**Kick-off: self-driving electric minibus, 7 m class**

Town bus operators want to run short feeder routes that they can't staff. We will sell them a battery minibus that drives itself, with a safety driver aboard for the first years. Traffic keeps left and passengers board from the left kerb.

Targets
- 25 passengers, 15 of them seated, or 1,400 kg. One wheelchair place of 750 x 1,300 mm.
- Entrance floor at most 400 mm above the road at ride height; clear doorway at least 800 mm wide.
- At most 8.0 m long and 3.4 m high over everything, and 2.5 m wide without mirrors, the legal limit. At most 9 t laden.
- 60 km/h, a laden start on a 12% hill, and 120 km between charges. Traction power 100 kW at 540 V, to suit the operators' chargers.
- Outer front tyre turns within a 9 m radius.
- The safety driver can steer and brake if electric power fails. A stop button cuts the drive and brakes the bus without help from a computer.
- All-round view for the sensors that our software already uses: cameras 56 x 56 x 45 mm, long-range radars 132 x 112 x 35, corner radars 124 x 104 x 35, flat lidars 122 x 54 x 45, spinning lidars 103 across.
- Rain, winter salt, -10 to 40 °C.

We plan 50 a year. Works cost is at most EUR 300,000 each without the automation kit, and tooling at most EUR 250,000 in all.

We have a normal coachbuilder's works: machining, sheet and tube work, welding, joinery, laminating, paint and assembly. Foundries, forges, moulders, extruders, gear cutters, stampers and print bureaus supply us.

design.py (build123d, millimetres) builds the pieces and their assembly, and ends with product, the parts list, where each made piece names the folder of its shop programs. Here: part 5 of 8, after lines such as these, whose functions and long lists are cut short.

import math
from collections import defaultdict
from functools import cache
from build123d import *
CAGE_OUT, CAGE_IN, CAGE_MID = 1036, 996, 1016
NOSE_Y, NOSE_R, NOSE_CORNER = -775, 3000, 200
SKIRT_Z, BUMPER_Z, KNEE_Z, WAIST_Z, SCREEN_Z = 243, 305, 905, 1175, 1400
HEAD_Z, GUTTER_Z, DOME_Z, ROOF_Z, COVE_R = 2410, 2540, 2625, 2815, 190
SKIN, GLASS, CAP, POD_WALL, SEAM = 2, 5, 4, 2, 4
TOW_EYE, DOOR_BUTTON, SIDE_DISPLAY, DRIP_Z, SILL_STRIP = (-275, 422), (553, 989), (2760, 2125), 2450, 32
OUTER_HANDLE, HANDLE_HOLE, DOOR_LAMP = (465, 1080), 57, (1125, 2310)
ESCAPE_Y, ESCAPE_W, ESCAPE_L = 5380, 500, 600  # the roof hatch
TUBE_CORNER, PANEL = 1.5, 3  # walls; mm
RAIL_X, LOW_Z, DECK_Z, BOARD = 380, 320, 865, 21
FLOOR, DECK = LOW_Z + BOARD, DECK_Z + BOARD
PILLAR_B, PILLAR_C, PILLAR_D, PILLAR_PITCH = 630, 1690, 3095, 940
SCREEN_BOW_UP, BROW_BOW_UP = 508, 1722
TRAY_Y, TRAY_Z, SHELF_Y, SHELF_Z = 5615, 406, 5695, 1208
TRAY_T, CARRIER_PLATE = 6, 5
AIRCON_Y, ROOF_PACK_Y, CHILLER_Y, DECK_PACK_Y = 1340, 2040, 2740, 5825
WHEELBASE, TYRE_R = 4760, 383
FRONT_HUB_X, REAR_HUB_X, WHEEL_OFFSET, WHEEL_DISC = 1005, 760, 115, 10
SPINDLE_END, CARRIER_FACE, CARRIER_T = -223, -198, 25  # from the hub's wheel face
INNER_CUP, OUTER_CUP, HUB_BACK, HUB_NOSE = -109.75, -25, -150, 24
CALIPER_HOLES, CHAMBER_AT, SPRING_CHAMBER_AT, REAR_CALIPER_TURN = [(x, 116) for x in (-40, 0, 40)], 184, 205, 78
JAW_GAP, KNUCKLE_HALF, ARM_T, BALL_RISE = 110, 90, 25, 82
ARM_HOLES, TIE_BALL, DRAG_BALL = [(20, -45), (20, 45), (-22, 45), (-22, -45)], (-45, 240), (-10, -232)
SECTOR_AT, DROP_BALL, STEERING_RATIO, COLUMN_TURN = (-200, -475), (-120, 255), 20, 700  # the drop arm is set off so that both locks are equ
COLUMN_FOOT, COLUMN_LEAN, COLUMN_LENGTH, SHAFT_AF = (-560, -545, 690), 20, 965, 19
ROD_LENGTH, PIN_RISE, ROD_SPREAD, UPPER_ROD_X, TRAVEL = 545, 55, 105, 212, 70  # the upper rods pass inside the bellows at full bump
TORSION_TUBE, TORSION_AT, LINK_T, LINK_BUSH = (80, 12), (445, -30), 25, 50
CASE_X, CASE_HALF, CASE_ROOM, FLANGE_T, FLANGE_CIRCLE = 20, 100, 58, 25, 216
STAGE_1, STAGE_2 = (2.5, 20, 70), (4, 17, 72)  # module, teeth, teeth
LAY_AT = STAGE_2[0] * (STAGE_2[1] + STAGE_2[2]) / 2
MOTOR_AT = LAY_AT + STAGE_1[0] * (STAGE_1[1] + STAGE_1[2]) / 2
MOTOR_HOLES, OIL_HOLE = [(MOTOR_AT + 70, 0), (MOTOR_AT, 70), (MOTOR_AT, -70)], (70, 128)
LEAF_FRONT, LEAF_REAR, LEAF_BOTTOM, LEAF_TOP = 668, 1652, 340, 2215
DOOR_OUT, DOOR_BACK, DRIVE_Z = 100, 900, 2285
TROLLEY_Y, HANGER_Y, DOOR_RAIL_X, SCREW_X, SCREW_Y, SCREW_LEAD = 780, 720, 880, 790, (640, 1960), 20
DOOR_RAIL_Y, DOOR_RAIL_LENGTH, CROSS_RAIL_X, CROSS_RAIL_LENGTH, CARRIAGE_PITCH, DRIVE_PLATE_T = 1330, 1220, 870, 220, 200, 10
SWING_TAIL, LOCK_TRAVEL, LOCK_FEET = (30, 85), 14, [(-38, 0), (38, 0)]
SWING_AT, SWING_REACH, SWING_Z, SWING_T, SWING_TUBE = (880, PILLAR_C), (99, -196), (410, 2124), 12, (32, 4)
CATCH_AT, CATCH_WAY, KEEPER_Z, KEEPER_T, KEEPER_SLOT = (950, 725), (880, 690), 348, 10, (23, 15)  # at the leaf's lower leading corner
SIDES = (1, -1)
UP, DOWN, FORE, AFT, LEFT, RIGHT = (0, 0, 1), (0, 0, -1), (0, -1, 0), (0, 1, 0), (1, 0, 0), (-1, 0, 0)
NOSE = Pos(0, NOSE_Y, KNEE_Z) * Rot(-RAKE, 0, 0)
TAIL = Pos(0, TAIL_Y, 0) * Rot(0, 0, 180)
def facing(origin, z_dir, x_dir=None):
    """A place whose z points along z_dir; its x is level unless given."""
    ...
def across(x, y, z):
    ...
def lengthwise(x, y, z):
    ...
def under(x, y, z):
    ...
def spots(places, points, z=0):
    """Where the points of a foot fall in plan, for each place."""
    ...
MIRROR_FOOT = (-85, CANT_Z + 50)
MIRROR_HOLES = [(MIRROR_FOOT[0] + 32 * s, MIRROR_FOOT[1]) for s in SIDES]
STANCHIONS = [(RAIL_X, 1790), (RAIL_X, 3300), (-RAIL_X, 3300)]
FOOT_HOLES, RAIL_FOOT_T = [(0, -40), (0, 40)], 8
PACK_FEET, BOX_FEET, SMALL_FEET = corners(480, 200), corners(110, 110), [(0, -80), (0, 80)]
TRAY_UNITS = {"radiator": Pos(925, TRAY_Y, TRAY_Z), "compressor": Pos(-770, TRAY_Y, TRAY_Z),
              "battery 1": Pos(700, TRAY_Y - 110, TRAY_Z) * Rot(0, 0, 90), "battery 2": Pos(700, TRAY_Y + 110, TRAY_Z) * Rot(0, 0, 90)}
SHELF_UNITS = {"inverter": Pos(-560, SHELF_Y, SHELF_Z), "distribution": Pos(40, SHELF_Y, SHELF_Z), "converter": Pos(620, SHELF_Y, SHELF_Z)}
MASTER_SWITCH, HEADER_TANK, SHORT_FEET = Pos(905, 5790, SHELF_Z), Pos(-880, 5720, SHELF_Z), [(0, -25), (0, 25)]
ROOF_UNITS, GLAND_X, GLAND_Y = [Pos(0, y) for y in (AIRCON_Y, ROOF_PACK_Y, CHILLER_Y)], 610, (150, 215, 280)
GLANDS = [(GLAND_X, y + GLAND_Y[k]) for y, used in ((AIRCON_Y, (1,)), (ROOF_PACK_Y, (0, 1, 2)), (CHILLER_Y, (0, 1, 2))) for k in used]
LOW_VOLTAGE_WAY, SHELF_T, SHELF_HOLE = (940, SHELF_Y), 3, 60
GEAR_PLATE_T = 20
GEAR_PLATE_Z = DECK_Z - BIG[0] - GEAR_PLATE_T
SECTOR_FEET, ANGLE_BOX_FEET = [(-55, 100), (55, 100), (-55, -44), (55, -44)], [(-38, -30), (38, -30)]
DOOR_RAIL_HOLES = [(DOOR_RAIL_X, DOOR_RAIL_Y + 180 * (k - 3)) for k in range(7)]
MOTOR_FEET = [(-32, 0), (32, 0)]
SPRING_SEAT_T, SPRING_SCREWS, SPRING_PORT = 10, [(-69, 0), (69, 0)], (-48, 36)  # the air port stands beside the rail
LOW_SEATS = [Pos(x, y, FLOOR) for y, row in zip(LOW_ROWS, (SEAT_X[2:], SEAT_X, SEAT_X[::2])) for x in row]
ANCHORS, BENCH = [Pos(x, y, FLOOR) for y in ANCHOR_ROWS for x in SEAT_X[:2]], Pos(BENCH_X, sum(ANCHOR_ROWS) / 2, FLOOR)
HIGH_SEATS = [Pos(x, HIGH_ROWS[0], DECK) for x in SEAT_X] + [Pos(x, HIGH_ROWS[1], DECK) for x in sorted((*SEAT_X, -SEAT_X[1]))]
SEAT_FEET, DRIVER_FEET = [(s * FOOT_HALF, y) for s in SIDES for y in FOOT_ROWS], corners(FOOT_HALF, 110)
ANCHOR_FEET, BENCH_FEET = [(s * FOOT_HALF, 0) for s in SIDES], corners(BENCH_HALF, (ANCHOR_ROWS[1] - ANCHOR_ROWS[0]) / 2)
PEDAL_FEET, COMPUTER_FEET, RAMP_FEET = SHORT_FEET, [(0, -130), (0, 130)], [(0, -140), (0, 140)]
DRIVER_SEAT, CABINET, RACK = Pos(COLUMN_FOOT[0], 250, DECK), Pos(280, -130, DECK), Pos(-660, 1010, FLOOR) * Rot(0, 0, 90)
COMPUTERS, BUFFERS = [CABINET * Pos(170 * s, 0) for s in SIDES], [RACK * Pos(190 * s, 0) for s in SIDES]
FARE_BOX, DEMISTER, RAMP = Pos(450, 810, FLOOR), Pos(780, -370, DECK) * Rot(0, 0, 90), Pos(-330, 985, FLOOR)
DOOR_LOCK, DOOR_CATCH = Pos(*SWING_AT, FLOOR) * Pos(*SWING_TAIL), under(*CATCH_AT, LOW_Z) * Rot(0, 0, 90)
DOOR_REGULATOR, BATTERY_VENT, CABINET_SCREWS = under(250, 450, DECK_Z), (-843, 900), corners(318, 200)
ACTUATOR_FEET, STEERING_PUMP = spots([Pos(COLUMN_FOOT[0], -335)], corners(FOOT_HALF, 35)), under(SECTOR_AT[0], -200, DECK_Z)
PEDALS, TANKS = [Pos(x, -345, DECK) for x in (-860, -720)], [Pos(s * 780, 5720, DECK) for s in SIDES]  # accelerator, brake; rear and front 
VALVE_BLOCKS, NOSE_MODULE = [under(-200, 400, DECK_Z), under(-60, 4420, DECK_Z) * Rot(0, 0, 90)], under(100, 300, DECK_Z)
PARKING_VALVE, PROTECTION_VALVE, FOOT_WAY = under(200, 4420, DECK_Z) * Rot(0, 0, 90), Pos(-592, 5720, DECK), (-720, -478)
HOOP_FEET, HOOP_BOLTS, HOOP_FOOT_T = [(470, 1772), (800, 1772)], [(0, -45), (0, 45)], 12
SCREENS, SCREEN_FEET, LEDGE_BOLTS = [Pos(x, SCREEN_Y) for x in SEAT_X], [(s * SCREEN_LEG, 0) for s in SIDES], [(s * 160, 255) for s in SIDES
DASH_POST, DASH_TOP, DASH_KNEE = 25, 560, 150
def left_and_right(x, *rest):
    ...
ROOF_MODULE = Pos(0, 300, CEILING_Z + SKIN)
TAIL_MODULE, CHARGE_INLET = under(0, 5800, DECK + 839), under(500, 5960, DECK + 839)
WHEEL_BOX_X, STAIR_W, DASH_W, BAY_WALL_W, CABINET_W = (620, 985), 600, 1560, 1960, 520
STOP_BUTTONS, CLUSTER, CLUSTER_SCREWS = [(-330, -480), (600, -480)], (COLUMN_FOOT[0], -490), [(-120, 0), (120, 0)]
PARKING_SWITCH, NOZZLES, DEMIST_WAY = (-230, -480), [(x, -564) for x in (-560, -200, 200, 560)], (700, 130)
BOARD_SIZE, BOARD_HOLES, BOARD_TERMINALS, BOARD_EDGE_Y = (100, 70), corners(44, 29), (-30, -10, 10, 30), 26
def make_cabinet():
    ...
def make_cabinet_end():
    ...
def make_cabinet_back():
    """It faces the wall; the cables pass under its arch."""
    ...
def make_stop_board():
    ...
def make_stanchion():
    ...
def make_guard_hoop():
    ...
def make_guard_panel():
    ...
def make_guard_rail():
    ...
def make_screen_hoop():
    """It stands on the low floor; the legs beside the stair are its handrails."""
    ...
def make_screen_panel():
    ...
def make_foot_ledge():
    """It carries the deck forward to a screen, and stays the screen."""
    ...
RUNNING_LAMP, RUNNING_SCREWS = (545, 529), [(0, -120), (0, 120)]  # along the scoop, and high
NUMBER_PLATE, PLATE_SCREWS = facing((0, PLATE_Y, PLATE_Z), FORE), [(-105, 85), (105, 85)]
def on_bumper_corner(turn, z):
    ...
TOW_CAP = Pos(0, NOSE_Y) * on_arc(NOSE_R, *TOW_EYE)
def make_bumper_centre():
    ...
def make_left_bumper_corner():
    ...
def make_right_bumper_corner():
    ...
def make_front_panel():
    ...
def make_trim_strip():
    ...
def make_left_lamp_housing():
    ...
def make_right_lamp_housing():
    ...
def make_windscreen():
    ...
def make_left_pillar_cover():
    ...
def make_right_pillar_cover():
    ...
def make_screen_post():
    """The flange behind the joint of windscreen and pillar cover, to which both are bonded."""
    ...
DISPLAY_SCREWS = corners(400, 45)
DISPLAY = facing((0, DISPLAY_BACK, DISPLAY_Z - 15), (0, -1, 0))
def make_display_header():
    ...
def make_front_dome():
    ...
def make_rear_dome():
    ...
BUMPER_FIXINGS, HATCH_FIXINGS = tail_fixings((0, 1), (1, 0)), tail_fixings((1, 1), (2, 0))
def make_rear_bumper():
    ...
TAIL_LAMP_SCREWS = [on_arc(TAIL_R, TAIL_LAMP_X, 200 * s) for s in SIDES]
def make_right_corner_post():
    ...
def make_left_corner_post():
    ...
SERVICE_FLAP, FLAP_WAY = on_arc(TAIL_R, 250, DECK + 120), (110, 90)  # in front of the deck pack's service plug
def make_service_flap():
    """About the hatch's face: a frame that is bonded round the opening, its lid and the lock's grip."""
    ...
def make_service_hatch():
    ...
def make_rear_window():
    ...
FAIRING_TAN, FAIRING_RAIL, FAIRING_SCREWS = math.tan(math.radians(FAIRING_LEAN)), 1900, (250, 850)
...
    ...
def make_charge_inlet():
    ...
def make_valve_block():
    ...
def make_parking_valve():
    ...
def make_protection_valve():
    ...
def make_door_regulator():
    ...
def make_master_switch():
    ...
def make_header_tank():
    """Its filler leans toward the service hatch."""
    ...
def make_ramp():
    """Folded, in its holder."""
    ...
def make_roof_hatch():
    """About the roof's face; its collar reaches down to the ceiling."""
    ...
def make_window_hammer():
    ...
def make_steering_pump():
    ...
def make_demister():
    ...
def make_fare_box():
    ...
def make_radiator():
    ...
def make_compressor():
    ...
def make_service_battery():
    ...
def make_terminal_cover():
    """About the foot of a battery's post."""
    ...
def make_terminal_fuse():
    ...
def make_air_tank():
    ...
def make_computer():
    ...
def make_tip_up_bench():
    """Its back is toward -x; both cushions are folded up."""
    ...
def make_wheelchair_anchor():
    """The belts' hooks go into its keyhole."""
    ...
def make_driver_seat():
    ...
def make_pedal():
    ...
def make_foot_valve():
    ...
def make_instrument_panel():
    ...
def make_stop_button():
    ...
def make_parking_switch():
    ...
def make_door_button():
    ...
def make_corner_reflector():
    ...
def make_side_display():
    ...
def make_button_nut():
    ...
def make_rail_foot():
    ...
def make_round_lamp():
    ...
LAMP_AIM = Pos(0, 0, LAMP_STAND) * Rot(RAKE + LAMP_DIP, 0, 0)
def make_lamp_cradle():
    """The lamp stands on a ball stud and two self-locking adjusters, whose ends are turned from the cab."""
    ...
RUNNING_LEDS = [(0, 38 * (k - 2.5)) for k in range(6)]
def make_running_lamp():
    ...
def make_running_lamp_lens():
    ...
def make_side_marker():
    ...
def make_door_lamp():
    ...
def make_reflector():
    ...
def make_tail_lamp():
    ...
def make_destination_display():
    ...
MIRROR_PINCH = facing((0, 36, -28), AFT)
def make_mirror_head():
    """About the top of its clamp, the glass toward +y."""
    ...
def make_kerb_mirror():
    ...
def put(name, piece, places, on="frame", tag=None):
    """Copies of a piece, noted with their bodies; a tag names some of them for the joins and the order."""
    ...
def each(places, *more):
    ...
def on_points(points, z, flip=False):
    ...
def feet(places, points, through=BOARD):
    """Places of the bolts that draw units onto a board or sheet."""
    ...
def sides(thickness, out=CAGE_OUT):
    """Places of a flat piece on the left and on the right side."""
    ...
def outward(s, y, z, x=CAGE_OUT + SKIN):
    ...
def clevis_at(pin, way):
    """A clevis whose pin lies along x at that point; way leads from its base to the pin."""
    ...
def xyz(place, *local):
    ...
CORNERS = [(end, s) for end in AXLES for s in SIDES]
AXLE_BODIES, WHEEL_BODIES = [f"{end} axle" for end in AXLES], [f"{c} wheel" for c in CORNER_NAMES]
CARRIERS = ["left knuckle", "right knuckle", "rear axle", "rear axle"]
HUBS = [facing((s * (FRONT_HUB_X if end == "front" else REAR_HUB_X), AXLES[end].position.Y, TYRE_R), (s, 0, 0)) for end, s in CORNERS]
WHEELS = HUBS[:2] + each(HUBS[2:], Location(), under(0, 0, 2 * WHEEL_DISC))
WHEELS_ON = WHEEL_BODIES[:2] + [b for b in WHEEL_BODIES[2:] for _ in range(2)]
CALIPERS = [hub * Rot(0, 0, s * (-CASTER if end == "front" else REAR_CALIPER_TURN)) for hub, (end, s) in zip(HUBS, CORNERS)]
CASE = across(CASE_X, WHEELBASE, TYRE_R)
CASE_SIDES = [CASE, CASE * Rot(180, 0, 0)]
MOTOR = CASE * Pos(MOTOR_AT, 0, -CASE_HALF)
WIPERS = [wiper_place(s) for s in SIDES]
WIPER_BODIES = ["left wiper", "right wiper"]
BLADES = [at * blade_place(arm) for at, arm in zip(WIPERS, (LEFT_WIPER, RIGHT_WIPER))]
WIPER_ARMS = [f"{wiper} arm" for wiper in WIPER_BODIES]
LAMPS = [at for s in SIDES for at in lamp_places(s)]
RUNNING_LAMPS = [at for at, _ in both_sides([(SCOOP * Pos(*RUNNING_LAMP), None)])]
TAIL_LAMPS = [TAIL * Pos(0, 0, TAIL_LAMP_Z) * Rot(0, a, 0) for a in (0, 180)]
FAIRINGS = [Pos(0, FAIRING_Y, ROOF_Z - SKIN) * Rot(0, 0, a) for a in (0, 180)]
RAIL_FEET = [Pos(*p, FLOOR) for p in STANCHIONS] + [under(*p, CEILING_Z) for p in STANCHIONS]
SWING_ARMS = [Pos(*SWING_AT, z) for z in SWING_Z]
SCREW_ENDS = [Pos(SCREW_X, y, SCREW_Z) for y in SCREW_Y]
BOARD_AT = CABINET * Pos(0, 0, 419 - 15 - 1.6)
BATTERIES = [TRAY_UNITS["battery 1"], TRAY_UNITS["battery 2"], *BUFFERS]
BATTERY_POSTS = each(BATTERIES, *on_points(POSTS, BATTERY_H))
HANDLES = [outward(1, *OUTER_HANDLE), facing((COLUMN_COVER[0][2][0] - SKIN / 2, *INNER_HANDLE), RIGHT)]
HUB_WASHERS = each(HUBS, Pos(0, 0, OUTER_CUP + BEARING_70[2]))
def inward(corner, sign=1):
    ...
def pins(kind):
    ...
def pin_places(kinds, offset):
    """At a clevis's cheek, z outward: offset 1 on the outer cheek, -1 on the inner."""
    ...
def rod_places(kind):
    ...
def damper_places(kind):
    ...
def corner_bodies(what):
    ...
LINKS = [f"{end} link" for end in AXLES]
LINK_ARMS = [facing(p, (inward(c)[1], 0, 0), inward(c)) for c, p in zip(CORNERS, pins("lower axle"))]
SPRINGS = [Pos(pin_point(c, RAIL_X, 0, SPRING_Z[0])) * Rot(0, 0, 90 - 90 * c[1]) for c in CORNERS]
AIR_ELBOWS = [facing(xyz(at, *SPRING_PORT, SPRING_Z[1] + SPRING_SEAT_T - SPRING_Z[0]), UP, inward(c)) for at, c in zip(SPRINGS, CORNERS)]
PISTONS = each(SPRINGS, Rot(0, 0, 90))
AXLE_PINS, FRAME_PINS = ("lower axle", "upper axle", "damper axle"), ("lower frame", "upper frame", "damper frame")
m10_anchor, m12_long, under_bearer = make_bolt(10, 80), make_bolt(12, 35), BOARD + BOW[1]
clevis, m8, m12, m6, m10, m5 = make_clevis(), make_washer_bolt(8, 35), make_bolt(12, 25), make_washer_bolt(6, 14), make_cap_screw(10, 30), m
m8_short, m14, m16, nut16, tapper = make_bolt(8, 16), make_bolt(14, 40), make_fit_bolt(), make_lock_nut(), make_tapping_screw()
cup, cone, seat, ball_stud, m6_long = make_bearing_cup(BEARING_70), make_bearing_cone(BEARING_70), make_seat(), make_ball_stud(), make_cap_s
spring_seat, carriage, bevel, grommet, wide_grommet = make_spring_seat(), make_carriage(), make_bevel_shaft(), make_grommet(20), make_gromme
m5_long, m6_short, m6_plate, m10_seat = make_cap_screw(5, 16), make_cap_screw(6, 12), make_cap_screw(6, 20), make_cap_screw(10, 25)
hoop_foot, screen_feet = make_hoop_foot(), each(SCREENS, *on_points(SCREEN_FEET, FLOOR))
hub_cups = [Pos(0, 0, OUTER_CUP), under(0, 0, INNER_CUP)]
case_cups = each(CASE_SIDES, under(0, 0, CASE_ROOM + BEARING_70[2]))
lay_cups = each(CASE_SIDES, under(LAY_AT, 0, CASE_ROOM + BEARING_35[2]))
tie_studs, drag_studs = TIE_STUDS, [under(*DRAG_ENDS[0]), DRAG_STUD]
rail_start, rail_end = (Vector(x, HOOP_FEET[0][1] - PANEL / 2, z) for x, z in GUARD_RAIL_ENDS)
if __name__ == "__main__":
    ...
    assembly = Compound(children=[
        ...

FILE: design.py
        *put("Hub", make_hub(), HUBS, WHEEL_BODIES),  # Hub
        *put("Axle bearing cup", cup, each(HUBS, *hub_cups), WHEEL_BODIES, "hub cups"),  # Axle bearing cup
        *put("Axle bearing cone", cone, each(HUBS, *hub_cups), CARRIERS, "hub cones"),  # Axle bearing cone
        *put("Hub seal", make_hub_seal(), each(HUBS, Pos(0, 0, HUB_BACK)), WHEEL_BODIES),  # Hub seal
        *put("Pole ring", make_pole_ring(), each(HUBS, Pos(0, 0, POLE_RING_Z)), WHEEL_BODIES),  # Pole ring
        *put("Thrust washer", make_thrust_washer(), HUB_WASHERS, CARRIERS),  # Thrust washer
        *put("Tab washer", make_tab_washer(), each(HUB_WASHERS, Pos(0, 0, THRUST_T)), CARRIERS),  # Tab washer
        *put("Spindle nut", make_spindle_nut(), each(HUB_WASHERS, Pos(0, 0, THRUST_T + TAB_WASHER_T)), CARRIERS),  # Spindle nut
        *put("Brake disc", make_brake_disc(), each(HUBS, Pos(0, 0, HUB_BACK - DISC_T)), WHEEL_BODIES),  # Brake disc
        *put("Screw M12x45", make_cap_screw(12, 45), each(HUBS, *on_points(DISC_SCREWS, HUB_BACK - DISC_T, True)), WHEEL_BODIES, "disc screws"),  # Screw M12x45
        *put("Front caliper", make_front_caliper(), CALIPERS[:2], CARRIERS[:2], "calipers"),  # Front caliper
        *put("Rear caliper", make_rear_caliper(), CALIPERS[2:], CARRIERS[2:], "calipers"),  # Rear caliper
        *put("Bolt M14x40", m14, each(CALIPERS, *on_points(CALIPER_HOLES, SPINDLE_END, True)), CARRIERS, "caliper bolts"),  # Bolt M14x40
        *put("Front wheel stud", make_wheel_stud(58), each(HUBS[:2], *on_points(STUDS, -20, True)), WHEEL_BODIES[:2], "wheel studs"),  # Front wheel stud
        *put("Rear wheel stud", make_wheel_stud(68), each(HUBS[2:], *on_points(STUDS, -20, True)), WHEEL_BODIES[2:], "wheel studs"),  # Rear wheel stud
        *put("Wheel", make_wheel(), WHEELS, WHEELS_ON),  # Wheel
        *put("Tyre", make_tyre(), WHEELS, WHEELS_ON),  # Tyre
        *put("Wheel nut", make_wheel_nut(), [hub * Pos(*p, WHEEL_DISC * (1 + k // 2)) for k, hub in enumerate(HUBS) for p in STUDS], WHEEL_BODIES),  # Wheel nut
        *put("Hub cap", make_hub_cap(), each(HUBS[:2], Pos(0, 0, HUB_NOSE)), WHEEL_BODIES[:2]),  # Hub cap
        *put("Screw M10x20", make_cap_screw(10, 20), each(HUBS[:2], *on_points(CAP_SCREWS[::2], HUB_NOSE + 6)), WHEEL_BODIES[:2], "hub cap screws"),  # Screw M10x20
        # front axle and steering
        *put("Axle beam", make_axle_beam(), facing((-BEAM_END, 0, TYRE_R), LEFT, UP), "front axle"),  # Axle beam
        *put("Axle eye", make_axle_eye(), EYES, "front axle"),  # Axle eye
        *put("Nut M12", make_nut(12), STEERING_STOPS, "front axle"),  # Nut M12
        *put("Kingpin", make_kingpin(), KNUCKLES, "front axle"),  # Kingpin
        *put("Knuckle", make_knuckle(), KNUCKLES, CARRIERS[:2]),  # Knuckle
        *put("Kingpin bush", make_kingpin_bush(), each(KNUCKLES, under(0, 0, JAW_GAP / 2), Pos(0, 0, -JAW_GAP / 2)), CARRIERS[:2]),  # Kingpin bush
        *put("Grease nipple", make_grease_nipple(), each(KNUCKLES, *[facing((LUG_BACK, 0, s * GREASE_Z), RIGHT) for s in SIDES]), CARRIERS[:2]),  # Grease nipple
        *put("Left steering arm", make_left_steering_arm(), KNUCKLES[0] * Pos(0, 0, -KNUCKLE_HALF - ARM_T), CARRIERS[0]),  # Left steering arm
        *put("Right steering arm", make_right_steering_arm(), KNUCKLES[1] * under(0, 0, -KNUCKLE_HALF), CARRIERS[1]),  # Right steering arm
        *put("Bolt M14x45", make_bolt(14, 45), each(KNUCKLES, *on_points(ARM_HOLES, -KNUCKLE_HALF - ARM_T, True)), CARRIERS[:2], "arm bolts"),  # Bolt M14x45
        *put("Tie rod", make_tie_rod(), Pos(TIE_ENDS[1]), "tie rod"),  # Tie rod
        *put("Tie rod stud", ball_stud, tie_studs, CARRIERS[:2]),  # Tie rod stud
        *put("Drag link", make_drag_link(), facing(DRAG_ENDS[0], UP, DRAG_ENDS[1] - DRAG_ENDS[0]), "drag link"),  # Drag link
        *put("Drag link stud", ball_stud, drag_studs, ["drop arm", CARRIERS[0]]),  # Drag link stud
        *put("Lock nut", nut16, each(tie_studs + drag_studs, under(0, 0, -BALL_RISE - ARM_T)), [*CARRIERS[:2], "drop arm", CARRIERS[0]], "ball nuts"),  # Lock nut
        *put("Steering gear", make_steering_gear(), Pos(*SECTOR_AT, GEAR_PLATE_Z)),  # Steering gear
        *put("Sector shaft", make_sector_shaft(), Pos(*SECTOR_AT, GEAR_PLATE_Z), "drop arm"),  # Sector shaft
        *put("Worm shaft", make_worm_shaft(), Pos(*SECTOR_AT, GEAR_PLATE_Z), "cross shaft"),  # Worm shaft
        *put("Drop arm", make_drop_arm(), Pos(*SECTOR_AT, DROP_ARM_Z), "drop arm"),  # Drop arm
        *put("Sector washer", make_wide_washer(20), under(*SECTOR_AT, DROP_ARM_Z), "drop arm"),  # Sector washer
        *put("Sector nut", make_sector_nut(), under(*SECTOR_AT, DROP_ARM_Z - WIDE_WASHERS[20][1]), "drop arm"),  # Sector nut
        *put("Steering pump", make_steering_pump(), STEERING_PUMP),  # Steering pump
        *put("Angle box", make_angle_box(), Pos(*COLUMN_FOOT)),  # Angle box
        *put("Bevel shaft", bevel, [COLUMN, across(*COLUMN_FOOT)], ["steering wheel", "cross shaft"]),  # Bevel shaft
        *put("Cross shaft", make_cross_shaft(), across(CROSS_SHAFT_X[0], *COLUMN_FOOT[1:]), "cross shaft"),  # Cross shaft
        *put("Bolt M12x35", m12_long, on_points(spots([Pos(*SECTOR_AT)], SECTOR_FEET) + spots([Pos(*COLUMN_FOOT)], ANGLE_BOX_FEET), GEAR_PLATE_Z + GEAR_PLATE_T), tag="steering bolts"),  # Bolt M12x35
        *put("Bolt M12x35", m12_long, each(STEERING_STOPS, Pos(0, 0, STOP_STAND - HEX_HEADS[12][1])), "front axle", "stop screws"),  # Bolt M12x35
        *put("Column joint", make_column_joint(), COLUMN, "steering wheel"),  # Column joint
        *put("Column shaft", make_column_shaft(), COLUMN * Pos(0, 0, COLUMN_START), "steering wheel"),  # Column shaft
        *put("Steering actuator", make_steering_actuator(), COLUMN),  # Steering actuator
        *put("Actuator sleeve", make_actuator_sleeve(), COLUMN, "steering wheel"),  # Actuator sleeve
        *put("Set screw M6x8", make_set_screw(8), each([COLUMN], COLUMN_PINCH, JOINT_PINCH), "steering wheel"),  # Set screw M6x8
        *put("Steering wheel", make_steering_wheel(), COLUMN * Pos(0, 0, COLUMN_LENGTH - 45), "steering wheel"),  # Steering wheel
        *put("Washer bolt M8x35", m8, COLUMN * Pos(0, 0, COLUMN_LENGTH + 17), "steering wheel", "wheel bolt"),  # Washer bolt M8x35
        # rear axle
        *put("Gear case half", make_gear_case_half(), CASE_SIDES, "rear axle"),  # Gear case half
        *put("Screw M10x45", make_cap_screw(10, 45), each([CASE], *on_points(CASE_BOLTS, -CASE_LIP_T, True)), "rear axle", "case screws"),  # Screw M10x45
        *put("Nut M10", make_nut(10), each([CASE], *on_points(CASE_BOLTS, CASE_LIP_T)), "rear axle"),  # Nut M10
        *put("Dowel", make_dowel(), each([CASE], *on_points(CASE_DOWELS, -12)), "rear axle"),  # Dowel
        *put("Axle shim", make_shim(BEARING_70), each(case_cups, Pos(0, 0, -SHIM)), "rear axle"),  # Axle shim
        *put("Layshaft shim", make_shim(BEARING_35), each(lay_cups, Pos(0, 0, -SHIM)), "rear axle"),  # Layshaft shim
        *put("Axle bearing cup", cup, case_cups, "rear axle", "case cups"),  # Axle bearing cup
        *put("Axle bearing cone", cone, case_cups, "differential", "case cones"),  # Axle bearing cone
        *put("Layshaft bearing cup", make_bearing_cup(BEARING_35), lay_cups, "rear axle"),  # Layshaft bearing cup
        *put("Layshaft bearing cone", make_bearing_cone(BEARING_35), lay_cups, "layshaft"),  # Layshaft bearing cone
        *put("Differential", make_differential(), CASE, "differential"),  # Differential
        *put("Side gear", make_side_gear(), CASE_SIDES, WHEEL_BODIES[2:]),  # Side gear
        *put("Ring gear", make_ring_gear(), CASE, "differential"),  # Ring gear
        *put("Screw M10x60", make_cap_screw(10, 60), each([CASE], *on_points(RING_SCREWS, RING_Z[1])), "differential", "ring screws"),  # Screw M10x60
        *put("Layshaft", make_layshaft(), CASE * Pos(LAY_AT, 0), "layshaft"),  # Layshaft
        *put("Lay wheel", make_lay_wheel(), CASE * Pos(LAY_AT, 0), "layshaft"),  # Lay wheel
        *put("Motor pinion", make_motor_pinion(), CASE * Pos(MOTOR_AT, 0) * Rot(0, 0, 180 / STAGE_1[1]), "rotor"),  # Motor pinion
        *put("Motor stator", make_motor_stator(), MOTOR, "rear axle"),  # Motor stator
        *put("Motor rotor", make_motor_rotor(), MOTOR, "rotor"),  # Motor rotor
        *put("Case cover", make_case_cover(), CASE * Pos(MOTOR_AT, 0), "rear axle"),  # Case cover
        *put("Pinion bearing", make_pinion_bearing(), CASE * Pos(MOTOR_AT, 0, PINION_BEARING_Z), "rear axle"),  # Pinion bearing
        *put("Pinion bearing ring", make_pinion_bearing_ring(), CASE * Pos(MOTOR_AT, 0, PINION_BEARING_Z), "rotor"),  # Pinion bearing ring
        *put("Screw M10x230", make_cap_screw(10, 230), each([CASE], *on_points(MOTOR_HOLES, CASE_HALF + COVER_T)), "rear axle", "motor screws"),  # Screw M10x230
        *put("Breather plug", make_oil_plug(), CASE_SIDES[0] * Pos(*OIL_HOLE, CASE_ROOM + CASE_SIDE), "rear axle"),  # Breather plug
        *put("Drain plug", make_oil_plug(), CASE_SIDES[1] * Pos(*OIL_HOLE, CASE_ROOM + CASE_SIDE), "rear axle"),  # Drain plug
        *put("Tube flange", make_tube_flange(), each(CASE_SIDES, Pos(0, 0, CASE_HALF)), "rear axle"),  # Tube flange
        *put("Bolt M16x50", make_bolt(16, 50), each(CASE_SIDES, *on_points(FLANGE_SCREWS, CASE_HALF + FLANGE_T)), "rear axle", "flange bolts"),  # Bolt M16x50

        *put("Left axle tube", make_left_axle_tube(), CASE_SIDES[0] * Pos(0, 0, CASE_HALF + FLANGE_T), "rear axle"),  # Left axle tube
        *put("Right axle tube", make_right_axle_tube(), CASE_SIDES[1] * Pos(0, 0, CASE_HALF + FLANGE_T), "rear axle"),  # Right axle tube
        *put("Caliper carrier", make_caliper_carrier(), each(CALIPERS[2:], Pos(0, 0, SPINDLE_END)), "rear axle"),  # Caliper carrier
        *put("Left half shaft", make_left_half_shaft(), CASE_SIDES[0] * Pos(0, 0, 12), WHEEL_BODIES[2]),  # Left half shaft
        *put("Right half shaft", make_right_half_shaft(), CASE_SIDES[1] * Pos(0, 0, 12), WHEEL_BODIES[3]),  # Right half shaft
        *put("Drive flange", make_drive_flange(), each(HUBS[2:], Pos(0, 0, HUB_NOSE)), WHEEL_BODIES[2:]),  # Drive flange
        *put("Screw M10x30", m10, each(HUBS[2:], *on_points(CAP_SCREWS, HUB_NOSE + 12)), WHEEL_BODIES[2:]),  # Screw M10x30
        # suspension
        *put("Clevis", clevis, [clevis_at(pins(kind)[k], way) for k, c in enumerate(CORNERS) for kind, way in zip(AXLE_PINS, (DOWN, UP, inward(c, -1)))], AXLE_BODIES, "axle clevises"),  # Clevis
        *put("Spring seat", spring_seat, each(PISTONS, Pos(0, 0, -SPRING_SEAT_T)), AXLE_BODIES, "axle seats"),  # Spring seat
        *put("Air spring", make_air_spring(), SPRINGS),  # Air spring
        *put("Air elbow", make_air_elbow(), AIR_ELBOWS),  # Air elbow
        *put("Spring piston", make_spring_piston(), PISTONS, AXLE_BODIES),  # Spring piston
        *put("Screw M10x25", m10_seat, each(SPRINGS, *on_points(SPRING_SCREWS, DECK_Z - 120 - SPRING_Z[0])), tag="spring screws"),  # Screw M10x25
        *put("Screw M10x25", m10_seat, feet(PISTONS, SPRING_SCREWS, SPRING_SEAT_T), AXLE_BODIES, "spring piston screws"),  # Screw M10x25
        *put("Link arm", make_link_arm(), each(LINK_ARMS, Pos(0, 0, -LINK_T / 2)), LINKS),  # Link arm
        *put("Torsion tube", make_torsion_tube(), [across(-TORSION_LENGTH / 2, *xyz(at, *TORSION_AT)[1:]) for at in LINK_ARMS[::2]], LINKS),  # Torsion tube
        *put("Link bush", make_link_bush(), each(LINK_ARMS, Location(), Pos(ROD_LENGTH, 0)), LINKS),  # Link bush
        *put("Upper rod", make_upper_rod(), rod_places("upper axle"), corner_bodies("upper rod")),  # Upper rod
        *put("Damper tube", make_damper_tube(), damper_places("damper axle"), corner_bodies("damper")),  # Damper tube
        *put("Damper rod", make_damper_rod(), damper_places("damper frame"), corner_bodies("damper rod")),  # Damper rod
        *put("Fit bolt M16x110", m16, pin_places(AXLE_PINS, 1), AXLE_BODIES, "axle pins"),  # Fit bolt M16x110
        *put("Lock nut", nut16, pin_places(AXLE_PINS, -1), AXLE_BODIES, "axle pin nuts"),  # Lock nut
        *put("Fit bolt M16x110", m16, pin_places(FRAME_PINS, -1), tag="frame pins"),  # Fit bolt M16x110
        *put("Lock nut", nut16, pin_places(FRAME_PINS, 1), tag="frame pin nuts"),  # Lock nut
        # power, air and cooling
        *put("Battery pack", make_battery_pack(), [Pos(0, TRAY_Y, TRAY_Z), Pos(0, DECK_PACK_Y, DECK), Pos(0, ROOF_PACK_Y, ROOF_Z - SKIN)]),  # Battery pack
        *put("Air conditioner", make_air_conditioner(), Pos(0, AIRCON_Y, ROOF_Z - SKIN)),  # Air conditioner
        *put("Aircon gasket", make_aircon_gasket(), Pos(0, AIRCON_Y, ROOF_Z - SKIN)),  # Aircon gasket
        *put("Battery chiller", make_battery_chiller(), Pos(0, CHILLER_Y, ROOF_Z - SKIN)),  # Battery chiller
        *put("Bolt M12x25", m12, on_points(spots([Pos(0, TRAY_Y)], PACK_FEET), TRAY_Z - TRAY_T, True), tag="tray pack bolts"),  # Bolt M12x25
        *put("Bolt M12x80", make_bolt(12, 80), feet([Pos(0, DECK_PACK_Y, DECK)], PACK_FEET, under_bearer), tag="deck pack bolts"),  # Bolt M12x80
        *put("Bolt M12x25", m12, on_points(spots(ROOF_UNITS, PACK_FEET), ROOF_Z - CAP - CARRIER_PLATE, True), tag="roof bolts"),  # Bolt M12x25
        *put("Cable gland", make_cable_gland(17), on_points(GLANDS[:-1], ROOF_Z - SKIN)),  # Cable gland
        *put("Lead gland", make_cable_gland(4), Pos(*GLANDS[-1], ROOF_Z - SKIN)),  # Lead gland
        *put("Inverter", make_inverter(), SHELF_UNITS["inverter"]),  # Inverter
        *put("Distribution box", make_distribution_box(), SHELF_UNITS["distribution"]),  # Distribution box
        *put("Converter", make_converter(), SHELF_UNITS["converter"]),  # Converter
        *put("Master switch", make_master_switch(), MASTER_SWITCH),  # Master switch
        *put("Header tank", make_header_tank(), HEADER_TANK),  # Header tank
        *put("Bolt M8x16", m8_short, feet(SHELF_UNITS.values(), BOX_FEET, SHELF_T) + feet([MASTER_SWITCH], SHORT_FEET, SHELF_T) + feet([HEADER_TANK], SMALL_FEET, SHELF_T), tag="shelf bolts"),  # Bolt M8x16
        *put("Shelf grommet", make_grommet(SHELF_HOLE, SHELF_T), Pos(*LOW_VOLTAGE_WAY, SHELF_Z)),  # Shelf grommet
        *put("Radiator", make_radiator(), TRAY_UNITS["radiator"]),  # Radiator
        *put("Compressor", make_compressor(), TRAY_UNITS["compressor"]),  # Compressor
        *put("Service battery", make_service_battery(), BATTERIES),  # Service battery
        *put("Main fuse", make_terminal_fuse(), BATTERY_POSTS[2]),  # Main fuse
        *put("Buffer fuse", make_terminal_fuse(), BATTERY_POSTS[6]),  # Buffer fuse
        *put("Terminal cover", make_terminal_cover(), [at for k, at in enumerate(BATTERY_POSTS) if k % 4 != 2]),  # Terminal cover
        *put("Bolt M8x16", m8_short, [at * under(*p, -TRAY_T) for key, at in TRAY_UNITS.items() for p in (BOX_FEET if key == "compressor" else SMALL_FEET)], tag="tray bolts"),  # Bolt M8x16
        *put("Air tank", make_air_tank(), TANKS),  # Air tank
        *put("Buffer converter", make_buffer_converter(), RACK),  # Buffer converter
        *put("Valve block", make_valve_block(), VALVE_BLOCKS),  # Valve block
        *put("Parking valve", make_parking_valve(), PARKING_VALVE),  # Parking valve
        *put("Protection valve", make_protection_valve(), PROTECTION_VALVE),  # Protection valve
        *put("Door regulator", make_door_regulator(), DOOR_REGULATOR),  # Door regulator
        *put("Charge inlet", make_charge_inlet(), CHARGE_INLET),  # Charge inlet
        *put("Body module", make_body_module(), [NOSE_MODULE, ROOF_MODULE, TAIL_MODULE]),  # Body module
        *put("Bolt M8x16", m8_short, feet([ROOF_MODULE], SMALL_FEET, SKIN), tag="ceiling bolts"),  # Bolt M8x16
        *put("Bolt M8x16", m8_short, feet([TAIL_MODULE, CHARGE_INLET], SMALL_FEET, SKIN), tag="bay wall bolts"),  # Bolt M8x16
        *put("Washer bolt M8x35", m8, feet([NOSE_MODULE, STEERING_PUMP, *VALVE_BLOCKS, PARKING_VALVE], SMALL_FEET) + feet([DOOR_REGULATOR], SHORT_FEET), tag="hanging bolts"),  # Washer bolt M8x35
        *put("Washer bolt M8x35", m8, feet([*TANKS, PROTECTION_VALVE], SMALL_FEET), tag="tank bolts"),  # Washer bolt M8x35
        # cabin
        *put("Seat", seat, LOW_SEATS + HIGH_SEATS),  # Seat
        *put("Tip-up bench", make_tip_up_bench(), BENCH),  # Tip-up bench
        *put("Wheelchair anchor", make_wheelchair_anchor(), ANCHORS),  # Wheelchair anchor
        *put("Bolt M10x70", make_bolt(10, 70), feet(ANCHORS, ANCHOR_FEET, under_bearer), tag="anchor bolts"),  # Bolt M10x70
        *put("Driver seat", make_driver_seat(), DRIVER_SEAT),  # Driver seat
        *put("Pedal", make_pedal(), PEDALS[0]),  # Pedal
        *put("Foot valve", make_foot_valve(), PEDALS[1]),  # Foot valve
        *put("Ramp", make_ramp(), RAMP),  # Ramp
        *put("Window hammer", make_window_hammer(), [facing((s * CAGE_IN, PILLAR_D, 1950), (-s, 0, 0)) for s in SIDES]),  # Window hammer
        *put("Nozzle", make_nozzle(), on_points(NOZZLES, DECK + DASH_TOP + 1)),  # Nozzle
        *put("Parking switch", make_parking_switch(), Pos(*PARKING_SWITCH, DECK + DASH_TOP + 1)),  # Parking switch
        *put("Bolt M10x80", m10_anchor, feet(LOW_SEATS + HIGH_SEATS, SEAT_FEET, under_bearer) + feet([DRIVER_SEAT], DRIVER_FEET, under_bearer)
             + feet([BENCH], BENCH_FEET, under_bearer), tag="seat bolts"),  # Bolt M10x80
        *put("Bolt M10x80", m10_anchor, on_points(ACTUATOR_FEET, DECK - under_bearer, True), tag="column bolts"),  # Bolt M10x80
        *put("Computer", make_computer(), COMPUTERS),  # Computer
        *put("Demister", make_demister(), DEMISTER),  # Demister
        *put("Fare box", make_fare_box(), FARE_BOX),  # Fare box
        *put("Washer bolt M8x35", m8, feet([*BUFFERS, RACK, FARE_BOX], SMALL_FEET) + feet([RAMP], RAMP_FEET) + feet([DOOR_LOCK], LOCK_FEET), tag="floor bolts"),  # Washer bolt M8x35
        *put("Washer bolt M8x35", m8, feet(on_points(HOOP_FEET, FLOOR), HOOP_BOLTS), tag="hoop bolts"),  # Washer bolt M8x35
        *put("Washer bolt M8x35", m8, feet([DEMISTER], SMALL_FEET) + feet(COMPUTERS, COMPUTER_FEET), tag="deck bolts"),  # Washer bolt M8x35
        *put("Washer bolt M8x35", m8, feet(PEDALS, PEDAL_FEET), tag="pedal bolts"),  # Washer bolt M8x35
        *put("Cabinet", make_cabinet(), each([CABINET, RACK], facing((0, CABINET_W / 2, 0), FORE))),  # Cabinet
        *put("Cabinet end", make_cabinet_end(), RACK * facing((0, SKIN - CABINET_W / 2, 0), FORE)),  # Cabinet end
        *put("Cabinet back", make_cabinet_back(), RACK * facing((0, CABINET_W / 2, 0), FORE)),  # Cabinet back
        *put("Tapping screw", tapper, each([CABINET, RACK], *on_points(CABINET_SCREWS, SKIN)), tag="cabinet screws"),  # Tapping screw
        *put("Standoff", make_standoff(), each([BOARD_AT], *on_points(BOARD_HOLES, 1.6))),  # Standoff
        *put("Stop board", make_stop_board(), BOARD_AT * under(0, 0, 1.6)),  # Stop board
        *put("Screw M3x6", make_cap_screw(3, 6), each([BOARD_AT], *on_points(BOARD_HOLES, 18.6), *on_points(BOARD_HOLES, 0, True))),  # Screw M3x6
        *put("Instrument panel", make_instrument_panel(), Pos(*CLUSTER, DECK + DASH_TOP + 1)),  # Instrument panel
        *put("Washer bolt M6x14", m6, feet([Pos(*CLUSTER, DECK + DASH_TOP + 1)], CLUSTER_SCREWS, SKIN), tag="cluster screws"),  # Washer bolt M6x14
        *put("Stop button", make_stop_button(), on_points(STOP_BUTTONS, DECK + DASH_TOP + 1)),  # Stop button
        *put("Button nut", make_button_nut(), on_points([*STOP_BUTTONS, PARKING_SWITCH], DECK + DASH_TOP - 1, True)),  # Button nut
        *put("Stanchion", make_stanchion(), on_points(STANCHIONS, FLOOR + RAIL_FOOT_T)),  # Stanchion
        *put("Guard hoop", make_guard_hoop(), facing((*HOOP_FEET[0], FLOOR + HOOP_FOOT_T), FORE)),  # Guard hoop
        *put("Hoop foot", hoop_foot, on_points(HOOP_FEET, FLOOR), tag="guard feet"),  # Hoop foot
        *put("Guard panel", make_guard_panel(), facing((0, HOOP_FEET[0][1] + PANEL / 2, 0), FORE)),  # Guard panel
        *put("Guard rail", make_guard_rail(), facing(rail_start, (rail_end - rail_start).cross(Vector(FORE)), rail_end - rail_start)),  # Guard rail
        *put("Screen hoop", make_screen_hoop(), each(SCREENS, facing((0, 0, FLOOR + HOOP_FOOT_T), FORE))),  # Screen hoop
        *put("Screen panel", make_screen_panel(), each(SCREENS, facing((0, PANEL / 2, 0), FORE))),  # Screen panel
        *put("Foot ledge", make_foot_ledge(), each(SCREENS, Pos(0, 0, DECK))),  # Foot ledge
        *put("Hoop foot", hoop_foot, screen_feet, tag="screen feet"),  # Hoop foot
        *put("Washer bolt M8x35", m8, feet(screen_feet, HOOP_BOLTS), tag="screen bolts"),  # Washer bolt M8x35
        *put("Washer bolt M8x30", make_washer_bolt(8, 30), feet(each(SCREENS, Pos(0, 0, DECK)), LEDGE_BOLTS), tag="ledge bolts"),  # Washer bolt M8x30
        *put("Rail foot", make_rail_foot(), RAIL_FEET),  # Rail foot
        *put("Screw M8x40", make_cap_screw(8, 40), each(RAIL_FEET[:3], *on_points(FOOT_HOLES, RAIL_FOOT_T)), tag="foot screws"),  # Screw M8x40
        *put("Screw M8x20", make_cap_screw(8, 20), each(RAIL_FEET[3:], *on_points(FOOT_HOLES, RAIL_FOOT_T)), tag="foot screws"),  # Screw M8x20
        # door
        *put("Door track", make_door_track(), DOOR_TRACK),  # Door track
        *put("Door carriage", carriage, DOOR_CARRIAGES, "trolley"),  # Door carriage
        *put("Trolley plate", make_trolley_plate(), Pos(0, 0, TROLLEY_Z), "trolley"),  # Trolley plate
        *put("Plug track", make_plug_track(), PLUG_TRACKS, "trolley"),  # Plug track
        *put("Plug carriage", carriage, PLUG_CARRIAGES, "door"),  # Plug carriage
        *put("Screw M5x16", m5_long, on_points(DOOR_RAIL_HOLES, DRIVE_Z - 9, True), tag="track screws"),  # Screw M5x16
        *put("Screw M5x16", m5_long, on_points(CROSS_RAIL_HOLES, TROLLEY_Z - 9, True), "trolley", "plug track screws"),  # Screw M5x16
        *put("Screw M5x16", m5_long, on_points(spots(DOOR_CARRIAGES, CARRIAGE_HOLES), TROLLEY_Z, True), "trolley", "trolley screws"),  # Screw M5x16
        *put("Screw M5x35", make_cap_screw(5, 35), on_points(spots(PLUG_CARRIAGES, CARRIAGE_HOLES), HANGER_Z, True), "door", "hanger screws"),  # Screw M5x35
        *put("Plug cylinder", make_plug_cylinder(), Pos(0, HANGER_Y, TROLLEY_Z), "trolley"),  # Plug cylinder
        *put("Plug piston", make_plug_piston(), Pos(0, HANGER_Y, TROLLEY_Z), "door"),  # Plug piston
        *put("Door motor", make_door_motor(), SCREW_ENDS[1]),  # Door motor
        *put("Door screw", make_door_screw(), SCREW_ENDS[1], "door screw"),  # Door screw
        *put("Door nut", make_door_nut(), Pos(SCREW_X, NUT_Y, SCREW_Z), "trolley"),  # Door nut
        *put("Screw bearing", make_screw_bearing(), SCREW_ENDS[0]),  # Screw bearing
        *put("Screw M6x20", m6_plate, on_points(spots(SCREW_ENDS, MOTOR_FEET), DRIVE_Z + DRIVE_PLATE_T), tag="door motor screws"),  # Screw M6x20
        *put("Screw M6x20", m6_plate, on_points(CYLINDER_FEET, TROLLEY_Z + TROLLEY_T), "trolley", "cylinder screws"),  # Screw M6x20
        *put("Screw M6x20", m6_plate, on_points(spots([Pos(SCREW_X, NUT_Y)], NUT_FEET), TROLLEY_Z, True), "trolley", "door nut screws"),  # Screw M6x20
        *put("Screw M6x40", make_cap_screw(6, 40), under(PUSH_X, HANGER_Y, HANGER_Z - 24), "door", "piston screw"),  # Screw M6x40
        *put("Door stile", make_door_stile(), [Pos(LEAF_X, y, LEAF_BOTTOM) for y in (LEAF_FRONT + 20, LEAF_REAR - 20)], "door"),  # Door stile
        *put("Door rail", make_door_rail(), [lengthwise(LEAF_X, LEAF_FRONT + 40, z) for z in LEAF_RAILS_Z], "door"),  # Door rail
        *put("Door hanger", make_door_hanger(), Pos(0, 0, HANGER_Z), "door"),  # Door hanger
        *put("Guide channel", make_guide_channel(), [facing((CHANNEL_X, CHANNEL_Y[1], z + SWING_T + 10), FORE) for z in SWING_Z], "door"),  # Guide channel
        *put("Door glass", make_door_glass(), across(LEAF_X + 20, 0, 0), "door"),  # Door glass
        *put("Door seal", make_door_seal(), across(LEAF_X + 2, 0, 0), "door"),  # Door seal
        *put("Swing arm", make_swing_arm(), SWING_ARMS, "swing column"),  # Swing arm
        *put("Swing tube", make_swing_tube(), SWING_ARMS[0] * Pos(0, 0, SWING_T), "swing column"),  # Swing tube
        *put("Guide roller", make_guide_roller(), each(SWING_ARMS, Pos(*SWING_REACH, SWING_T)), "swing column"),  # Guide roller
        *put("Swing pin", make_swing_pin(), [SWING_ARMS[0] * under(0, 0, -SHOULDER), SWING_ARMS[1] * Pos(0, 0, SWING_T + SHOULDER)], "swing column"),  # Swing pin
        *put("Door lock", make_door_lock(), DOOR_LOCK),  # Door lock
        *put("Lock bolt", make_lock_bolt(), DOOR_LOCK, "lock bolt"),  # Lock bolt
        *put("Door keeper", make_door_keeper(), Pos(0, 0, KEEPER_Z), "door"),  # Door keeper
        *put("Door catch", make_door_catch(), DOOR_CATCH),  # Door catch
        *put("Catch bolt", make_catch_bolt(), DOOR_CATCH, "catch bolt"),  # Catch bolt
        *put("Washer bolt M8x35", m8, feet([DOOR_CATCH], LOCK_FEET, BOARD + SKIN), tag="catch bolts"),  # Washer bolt M8x35
        *put("Door header", make_door_header(), facing((0, HEADER_Y[1], 0), FORE)),  # Door header
        *put("Header end", make_header_end(), [facing((0, y, 0), FORE) for y in (HEADER_Y[0] + SKIN, HEADER_Y[1])]),  # Header end
        *put("Screw M6x12", m6_short, on_points(HEADER_POSTS, HEADER_Z - SKIN / 2, True), tag="header screws"),  # Screw M6x12
        *put("Column cover", make_column_cover(), Pos(0, 0, COLUMN_Z[0])),  # Column cover
        *put("Emergency handle", make_emergency_handle(), HANDLES),  # Emergency handle
        *put("Handle nut", make_handle_nut(), each(HANDLES, under(0, 0, -SKIN))),  # Handle nut
        # skins and glass
        *put("Cab skirt", make_cab_skirt(), sides(SKIN)[1]),  # Cab skirt
        *put("Kerb skirt", make_kerb_skirt(), sides(SKIN)[0]),  # Kerb skirt
        *put("Sill strip", make_sill_strip(), sides(SKIN)[0]),  # Sill strip
        *put("Door button", make_door_button(), outward(1, *DOOR_BUTTON)),  # Door button
        *put("Side display", make_side_display(), outward(1, *SIDE_DISPLAY, CAGE_OUT)),  # Side display
        *put("Door bay skirt", make_door_bay_skirt(), sides(SKIN)[1]),  # Door bay skirt
        *put("Middle skirt", make_middle_skirt(), sides(SKIN)),  # Middle skirt
        *put("Rear skirt", make_rear_skirt(), sides(SKIN)),  # Rear skirt
        *put("Cab sash", make_cab_sash(), sides(SKIN)),  # Cab sash
        *put("Rear sash", make_rear_sash(), sides(SKIN)),  # Rear sash
        *put("Front band", make_front_band(), sides(SKIN)),  # Front band
        *put("Rear band", make_rear_band(), sides(SKIN)),  # Rear band
        *put("Front arch lip", make_front_arch_lip(), sides(6, CAGE_OUT + SKIN)),  # Front arch lip
        *put("Rear arch lip", make_rear_arch_lip(), sides(6, CAGE_OUT + SKIN)),  # Rear arch lip
        *put("Cab window", make_cab_window(), sides(GLASS)),  # Cab window
        *put("Kerb window", make_kerb_window(), sides(GLASS)),  # Kerb window
        *put("Door bay window", make_door_bay_window(), sides(GLASS)[1]),  # Door bay window
        *put("Transom window", make_transom_window(), sides(GLASS)[0]),  # Transom window
        *put("Door lamp", make_door_lamp(), outward(1, *DOOR_LAMP, CAGE_OUT + GLASS)),  # Door lamp
        *put("Long window", make_long_window(), sides(GLASS)),  # Long window
        *put("Middle window", make_middle_window(), sides(GLASS)),  # Middle window
        *put("Arch window", make_arch_window(), sides(GLASS)),  # Arch window
        *put("Last window", make_last_window(), sides(GLASS)),  # Last window
        *put("Quarter light", make_quarter_light(), sides(GLASS)),  # Quarter light
        *put("Gutter", make_gutter(), [facing((s * (CAGE_OUT + SKIN), GUTTER_Y[s > 0], z), (0, -s, 0)) for z in (GUTTER_Z - 22, DRIP_Z) for s in SIDES]),  # Gutter
        *put("Door drip rail", make_door_drip_rail(), facing((CAGE_OUT, DOOR_REAR - SEAM, DRIVE_Z - 57), FORE)),  # Door drip rail
        *put("Left front cove", make_left_front_cove(), COVE_PLACES[0]),  # Left front cove
        *put("Right front cove", make_right_front_cove(), COVE_PLACES[1]),  # Right front cove
        *put("Rear cove", make_rear_cove(), COVE_PLACES[2:]),  # Rear cove
        *put("Front roof sheet", make_front_roof_sheet(), Pos(0, 0, ROOF_Z - CAP)),  # Front roof sheet
        *put("Rear roof sheet", make_rear_roof_sheet(), Pos(0, 0, ROOF_Z - CAP)),  # Rear roof sheet
        *put("Fairing rail", make_fairing_rail(), each(FAIRINGS, facing((FAIRING_FOOT, FAIRING_RAIL / 2, 0), FORE))),  # Fairing rail

        *put("Roof fairing", make_roof_fairing(), FAIRINGS[1]),  # Roof fairing
        *put("Rear fairing", make_rear_fairing(), FAIRINGS[0]),  # Rear fairing
        *put("Roof strip", make_roof_strip(), [facing((s * (ROOF_FLAT + 1), ROOF_PANEL_Y[0] + k * ROOF_STRIP[2], ROOF_Z - 1), AFT) for k in range(2) for s in SIDES]),  # Roof strip
        *put("Roof hatch", make_roof_hatch(), Pos(0, ESCAPE_Y, ROOF_Z - SKIN)),  # Roof hatch
        *put("Screw M5x12", m5, each(FAIRINGS, *FAIRING_FIXINGS), tag="fairing screws"),  # Screw M5x12
        *put("Grommet", grommet, [outward(s, *ROOF_POD_WAY[1:]) for s in SIDES], tag="band grommets"),  # Grommet
        # nose
        *put("Bumper centre", make_bumper_centre(), Location()),  # Bumper centre
        *put("Left bumper corner", make_left_bumper_corner(), Location()),  # Left bumper corner
        *put("Right bumper corner", make_right_bumper_corner(), Location()),  # Right bumper corner
        *put("Trim strip", make_trim_strip(), Pos(0, NOSE_Y, KNEE_Z + 10)),  # Trim strip
        *put("Front panel", make_front_panel(), Location()),  # Front panel
        *put("Left lamp housing", make_left_lamp_housing(), Location()),  # Left lamp housing
        *put("Right lamp housing", make_right_lamp_housing(), Location()),  # Right lamp housing
        *put("Windscreen", make_windscreen(), Location()),  # Windscreen
        *put("Left pillar cover", make_left_pillar_cover(), NOSE),  # Left pillar cover
        *put("Right pillar cover", make_right_pillar_cover(), NOSE),  # Right pillar cover
        *put("Screen post", make_screen_post(), each([NOSE], Pos(0, 0, SCREEN_BOW_UP + 20), Pos(0, 0, BROW_BOW_UP - 20) * Rot(0, 180, 0))),  # Screen post
        *put("Tow cap", make_tow_cap(), TOW_CAP),  # Tow cap
        *put("Corner reflector", make_corner_reflector(), [at for at, _ in both_sides([(on_bumper_corner(73, 872), None)])]),  # Corner reflector
        *put("Front dome", make_front_dome(), Location()),  # Front dome
        *put("Display header", make_display_header(), NOSE),  # Display header
        *put("Destination display", make_destination_display(), NOSE * DISPLAY),  # Destination display
        *put("Washer bolt M6x14", m6, each([NOSE * DISPLAY], *on_points(DISPLAY_SCREWS, -CAP, True)), tag="display screws"),  # Washer bolt M6x14
        *put("Number plate", make_number_plate(), NUMBER_PLATE),  # Number plate
        *put("Screw M6x12", m6_short, each([NUMBER_PLATE], *on_points(PLATE_SCREWS, 1.5)), tag="plate screws"),  # Screw M6x12
        *put("Nut M6", make_nut(6), feet([NUMBER_PLATE], PLATE_SCREWS, CAP)),  # Nut M6
        *put("Round lamp", make_round_lamp(), each(LAMPS, LAMP_AIM)),  # Round lamp
        *put("Lamp cradle", make_lamp_cradle(), LAMPS),  # Lamp cradle
        *put("Washer bolt M6x14", m6, each(LAMPS, under(0, 0, -CAP)), tag="lamp screws"),  # Washer bolt M6x14
        *put("Running lamp", make_running_lamp(), RUNNING_LAMPS),  # Running lamp
        *put("Running lamp lens", make_running_lamp_lens(), each(RUNNING_LAMPS, *on_points(RUNNING_LEDS, 0))),  # Running lamp lens
        *put("Washer bolt M6x14", m6, feet(RUNNING_LAMPS, RUNNING_SCREWS, CAP), tag="running lamp screws"),  # Washer bolt M6x14
        *put("Side marker", make_side_marker(), [outward(s, *MARKERS[0]) for s in SIDES]),  # Side marker
        *put("Reflector", make_reflector(), [outward(s, *p) for s in SIDES for p in MARKERS[1:]]),  # Reflector
        # wipers and mirrors
        *put("Wiper motor", make_wiper_motor(), each(WIPERS, under(0, 0, WIPER_BRACKET_Z) * Rot(0, 0, 180))),  # Wiper motor
        *put("Wiper shaft", make_wiper_shaft(), each(WIPERS, under(0, 0, WIPER_BRACKET_Z)), WIPER_BODIES),  # Wiper shaft
        *put("Screw M6x16", m6_long, each(WIPERS, *on_points(MOTOR_FEET, WIPER_BRACKET_Z + 6)), tag="wiper motor screws"),  # Screw M6x16
        *put("Left wiper head", make_left_wiper_head(), WIPERS[0] * Pos(0, 0, WIPER_ARM_Z), WIPER_BODIES[0]),  # Left wiper head
        *put("Right wiper head", make_right_wiper_head(), WIPERS[1] * Pos(0, 0, WIPER_ARM_Z), WIPER_BODIES[1]),  # Right wiper head
        *put("Left wiper arm", make_left_wiper_arm(), WIPERS[0] * Pos(0, 0, WIPER_ARM_Z), WIPER_ARMS[0]),  # Left wiper arm
        *put("Right wiper arm", make_right_wiper_arm(), WIPERS[1] * Pos(0, 0, WIPER_ARM_Z), WIPER_ARMS[1]),  # Right wiper arm
        *put("Nut M8", make_nut(8), each(WIPERS, Pos(0, 0, WIPER_ARM_Z + 6)), WIPER_BODIES),  # Nut M8
        *put("Wiper blade", make_wiper_blade(), BLADES, WIPER_ARMS),  # Wiper blade
        *put("Screw M6x30", make_cap_screw(6, 30), each(BLADES, Pos(0, 0, SADDLE_Z)), WIPER_ARMS, "blade screws"),  # Screw M6x30
        *put("Mirror foot", make_mirror_foot(), [outward(s, *MIRROR_FOOT) for s in SIDES]),  # Mirror foot
        *put("Screw M6x16", m6_long, [outward(s, *p, ARM_X) for s in SIDES for p in MIRROR_HOLES], tag="mirror screws"),  # Screw M6x16
        *put("Left mirror arm", make_left_mirror_arm(), Location()),  # Left mirror arm
        *put("Right mirror arm", make_right_mirror_arm(), Location()),  # Right mirror arm
        *put("Mirror head", make_mirror_head(), [Pos(LEFT_MIRROR), Pos(RIGHT_MIRROR)]),  # Mirror head
        *put("Set screw M6x25", make_set_screw(25), each([Pos(LEFT_MIRROR), Pos(RIGHT_MIRROR)], MIRROR_PINCH)),  # Set screw M6x25
        *put("Kerb mirror", make_kerb_mirror(), Pos(LEFT_MIRROR) * Pos(0, 0, 55)),  # Kerb mirror
        # tail
        *put("Rear bumper", make_rear_bumper(), TAIL),  # Rear bumper
        *put("Screw M5x12", m5, each([TAIL], *BUMPER_FIXINGS), tag="bumper screws"),  # Screw M5x12
        *put("Right corner post", make_right_corner_post(), TAIL),  # Right corner post
        *put("Left corner post", make_left_corner_post(), TAIL),  # Left corner post
        *put("Service hatch", make_service_hatch(), TAIL),  # Service hatch
        *put("Service flap", make_service_flap(), TAIL * SERVICE_FLAP),  # Service flap
        *put("Screw M5x12", m5, each([TAIL], *HATCH_FIXINGS), tag="hatch screws"),  # Screw M5x12
        *put("Rear window", make_rear_window(), TAIL),  # Rear window
        *put("Rear dome", make_rear_dome(), TAIL),  # Rear dome
        *put("Tail lamp", make_tail_lamp(), TAIL_LAMPS),  # Tail lamp
        *put("Washer bolt M6x14", m6, feet(each(TAIL_LAMPS, *TAIL_LAMP_SCREWS), [(0, 0)], CAP), tag="tail lamp screws"),  # Washer bolt M6x14
        # sensor pods
        *put("Lower stack", make_lower_stack(), Location()),  # Lower stack
        *put("Upper stack", make_upper_stack(), Location()),  # Upper stack
        *put("Brow housing", make_brow_housing(), Location()),  # Brow housing
        *put("Brow cap", make_brow_cap(), Location()),  # Brow cap
        *put("Left brow wing", make_left_brow_wing(), Location()),  # Left brow wing
        *put("Right brow wing", make_right_brow_wing(), Location()),  # Right brow wing
        *put("Left corner pod", make_left_corner_pod(), CORNER_POD),  # Left corner pod
        *put("Right corner pod", make_right_corner_pod(), Pos(-CORNER_POD.position.X, CORNER_POD.position.Y) * Rot(0, 0, -CORNER_POD.orientation.Z)),  # Right corner pod
        *put("Left roof pod", make_left_roof_pod(), Location()),  # Left roof pod
        *put("Right roof pod", make_right_roof_pod(), Location()),  # Right roof pod
        *put("Pod bracket", make_pod_bracket(), [Pos(p) * Rot(0, 0, a) for p, a in zip(left_and_right(*BRACKET_AT), (0, 180))]),  # Pod bracket
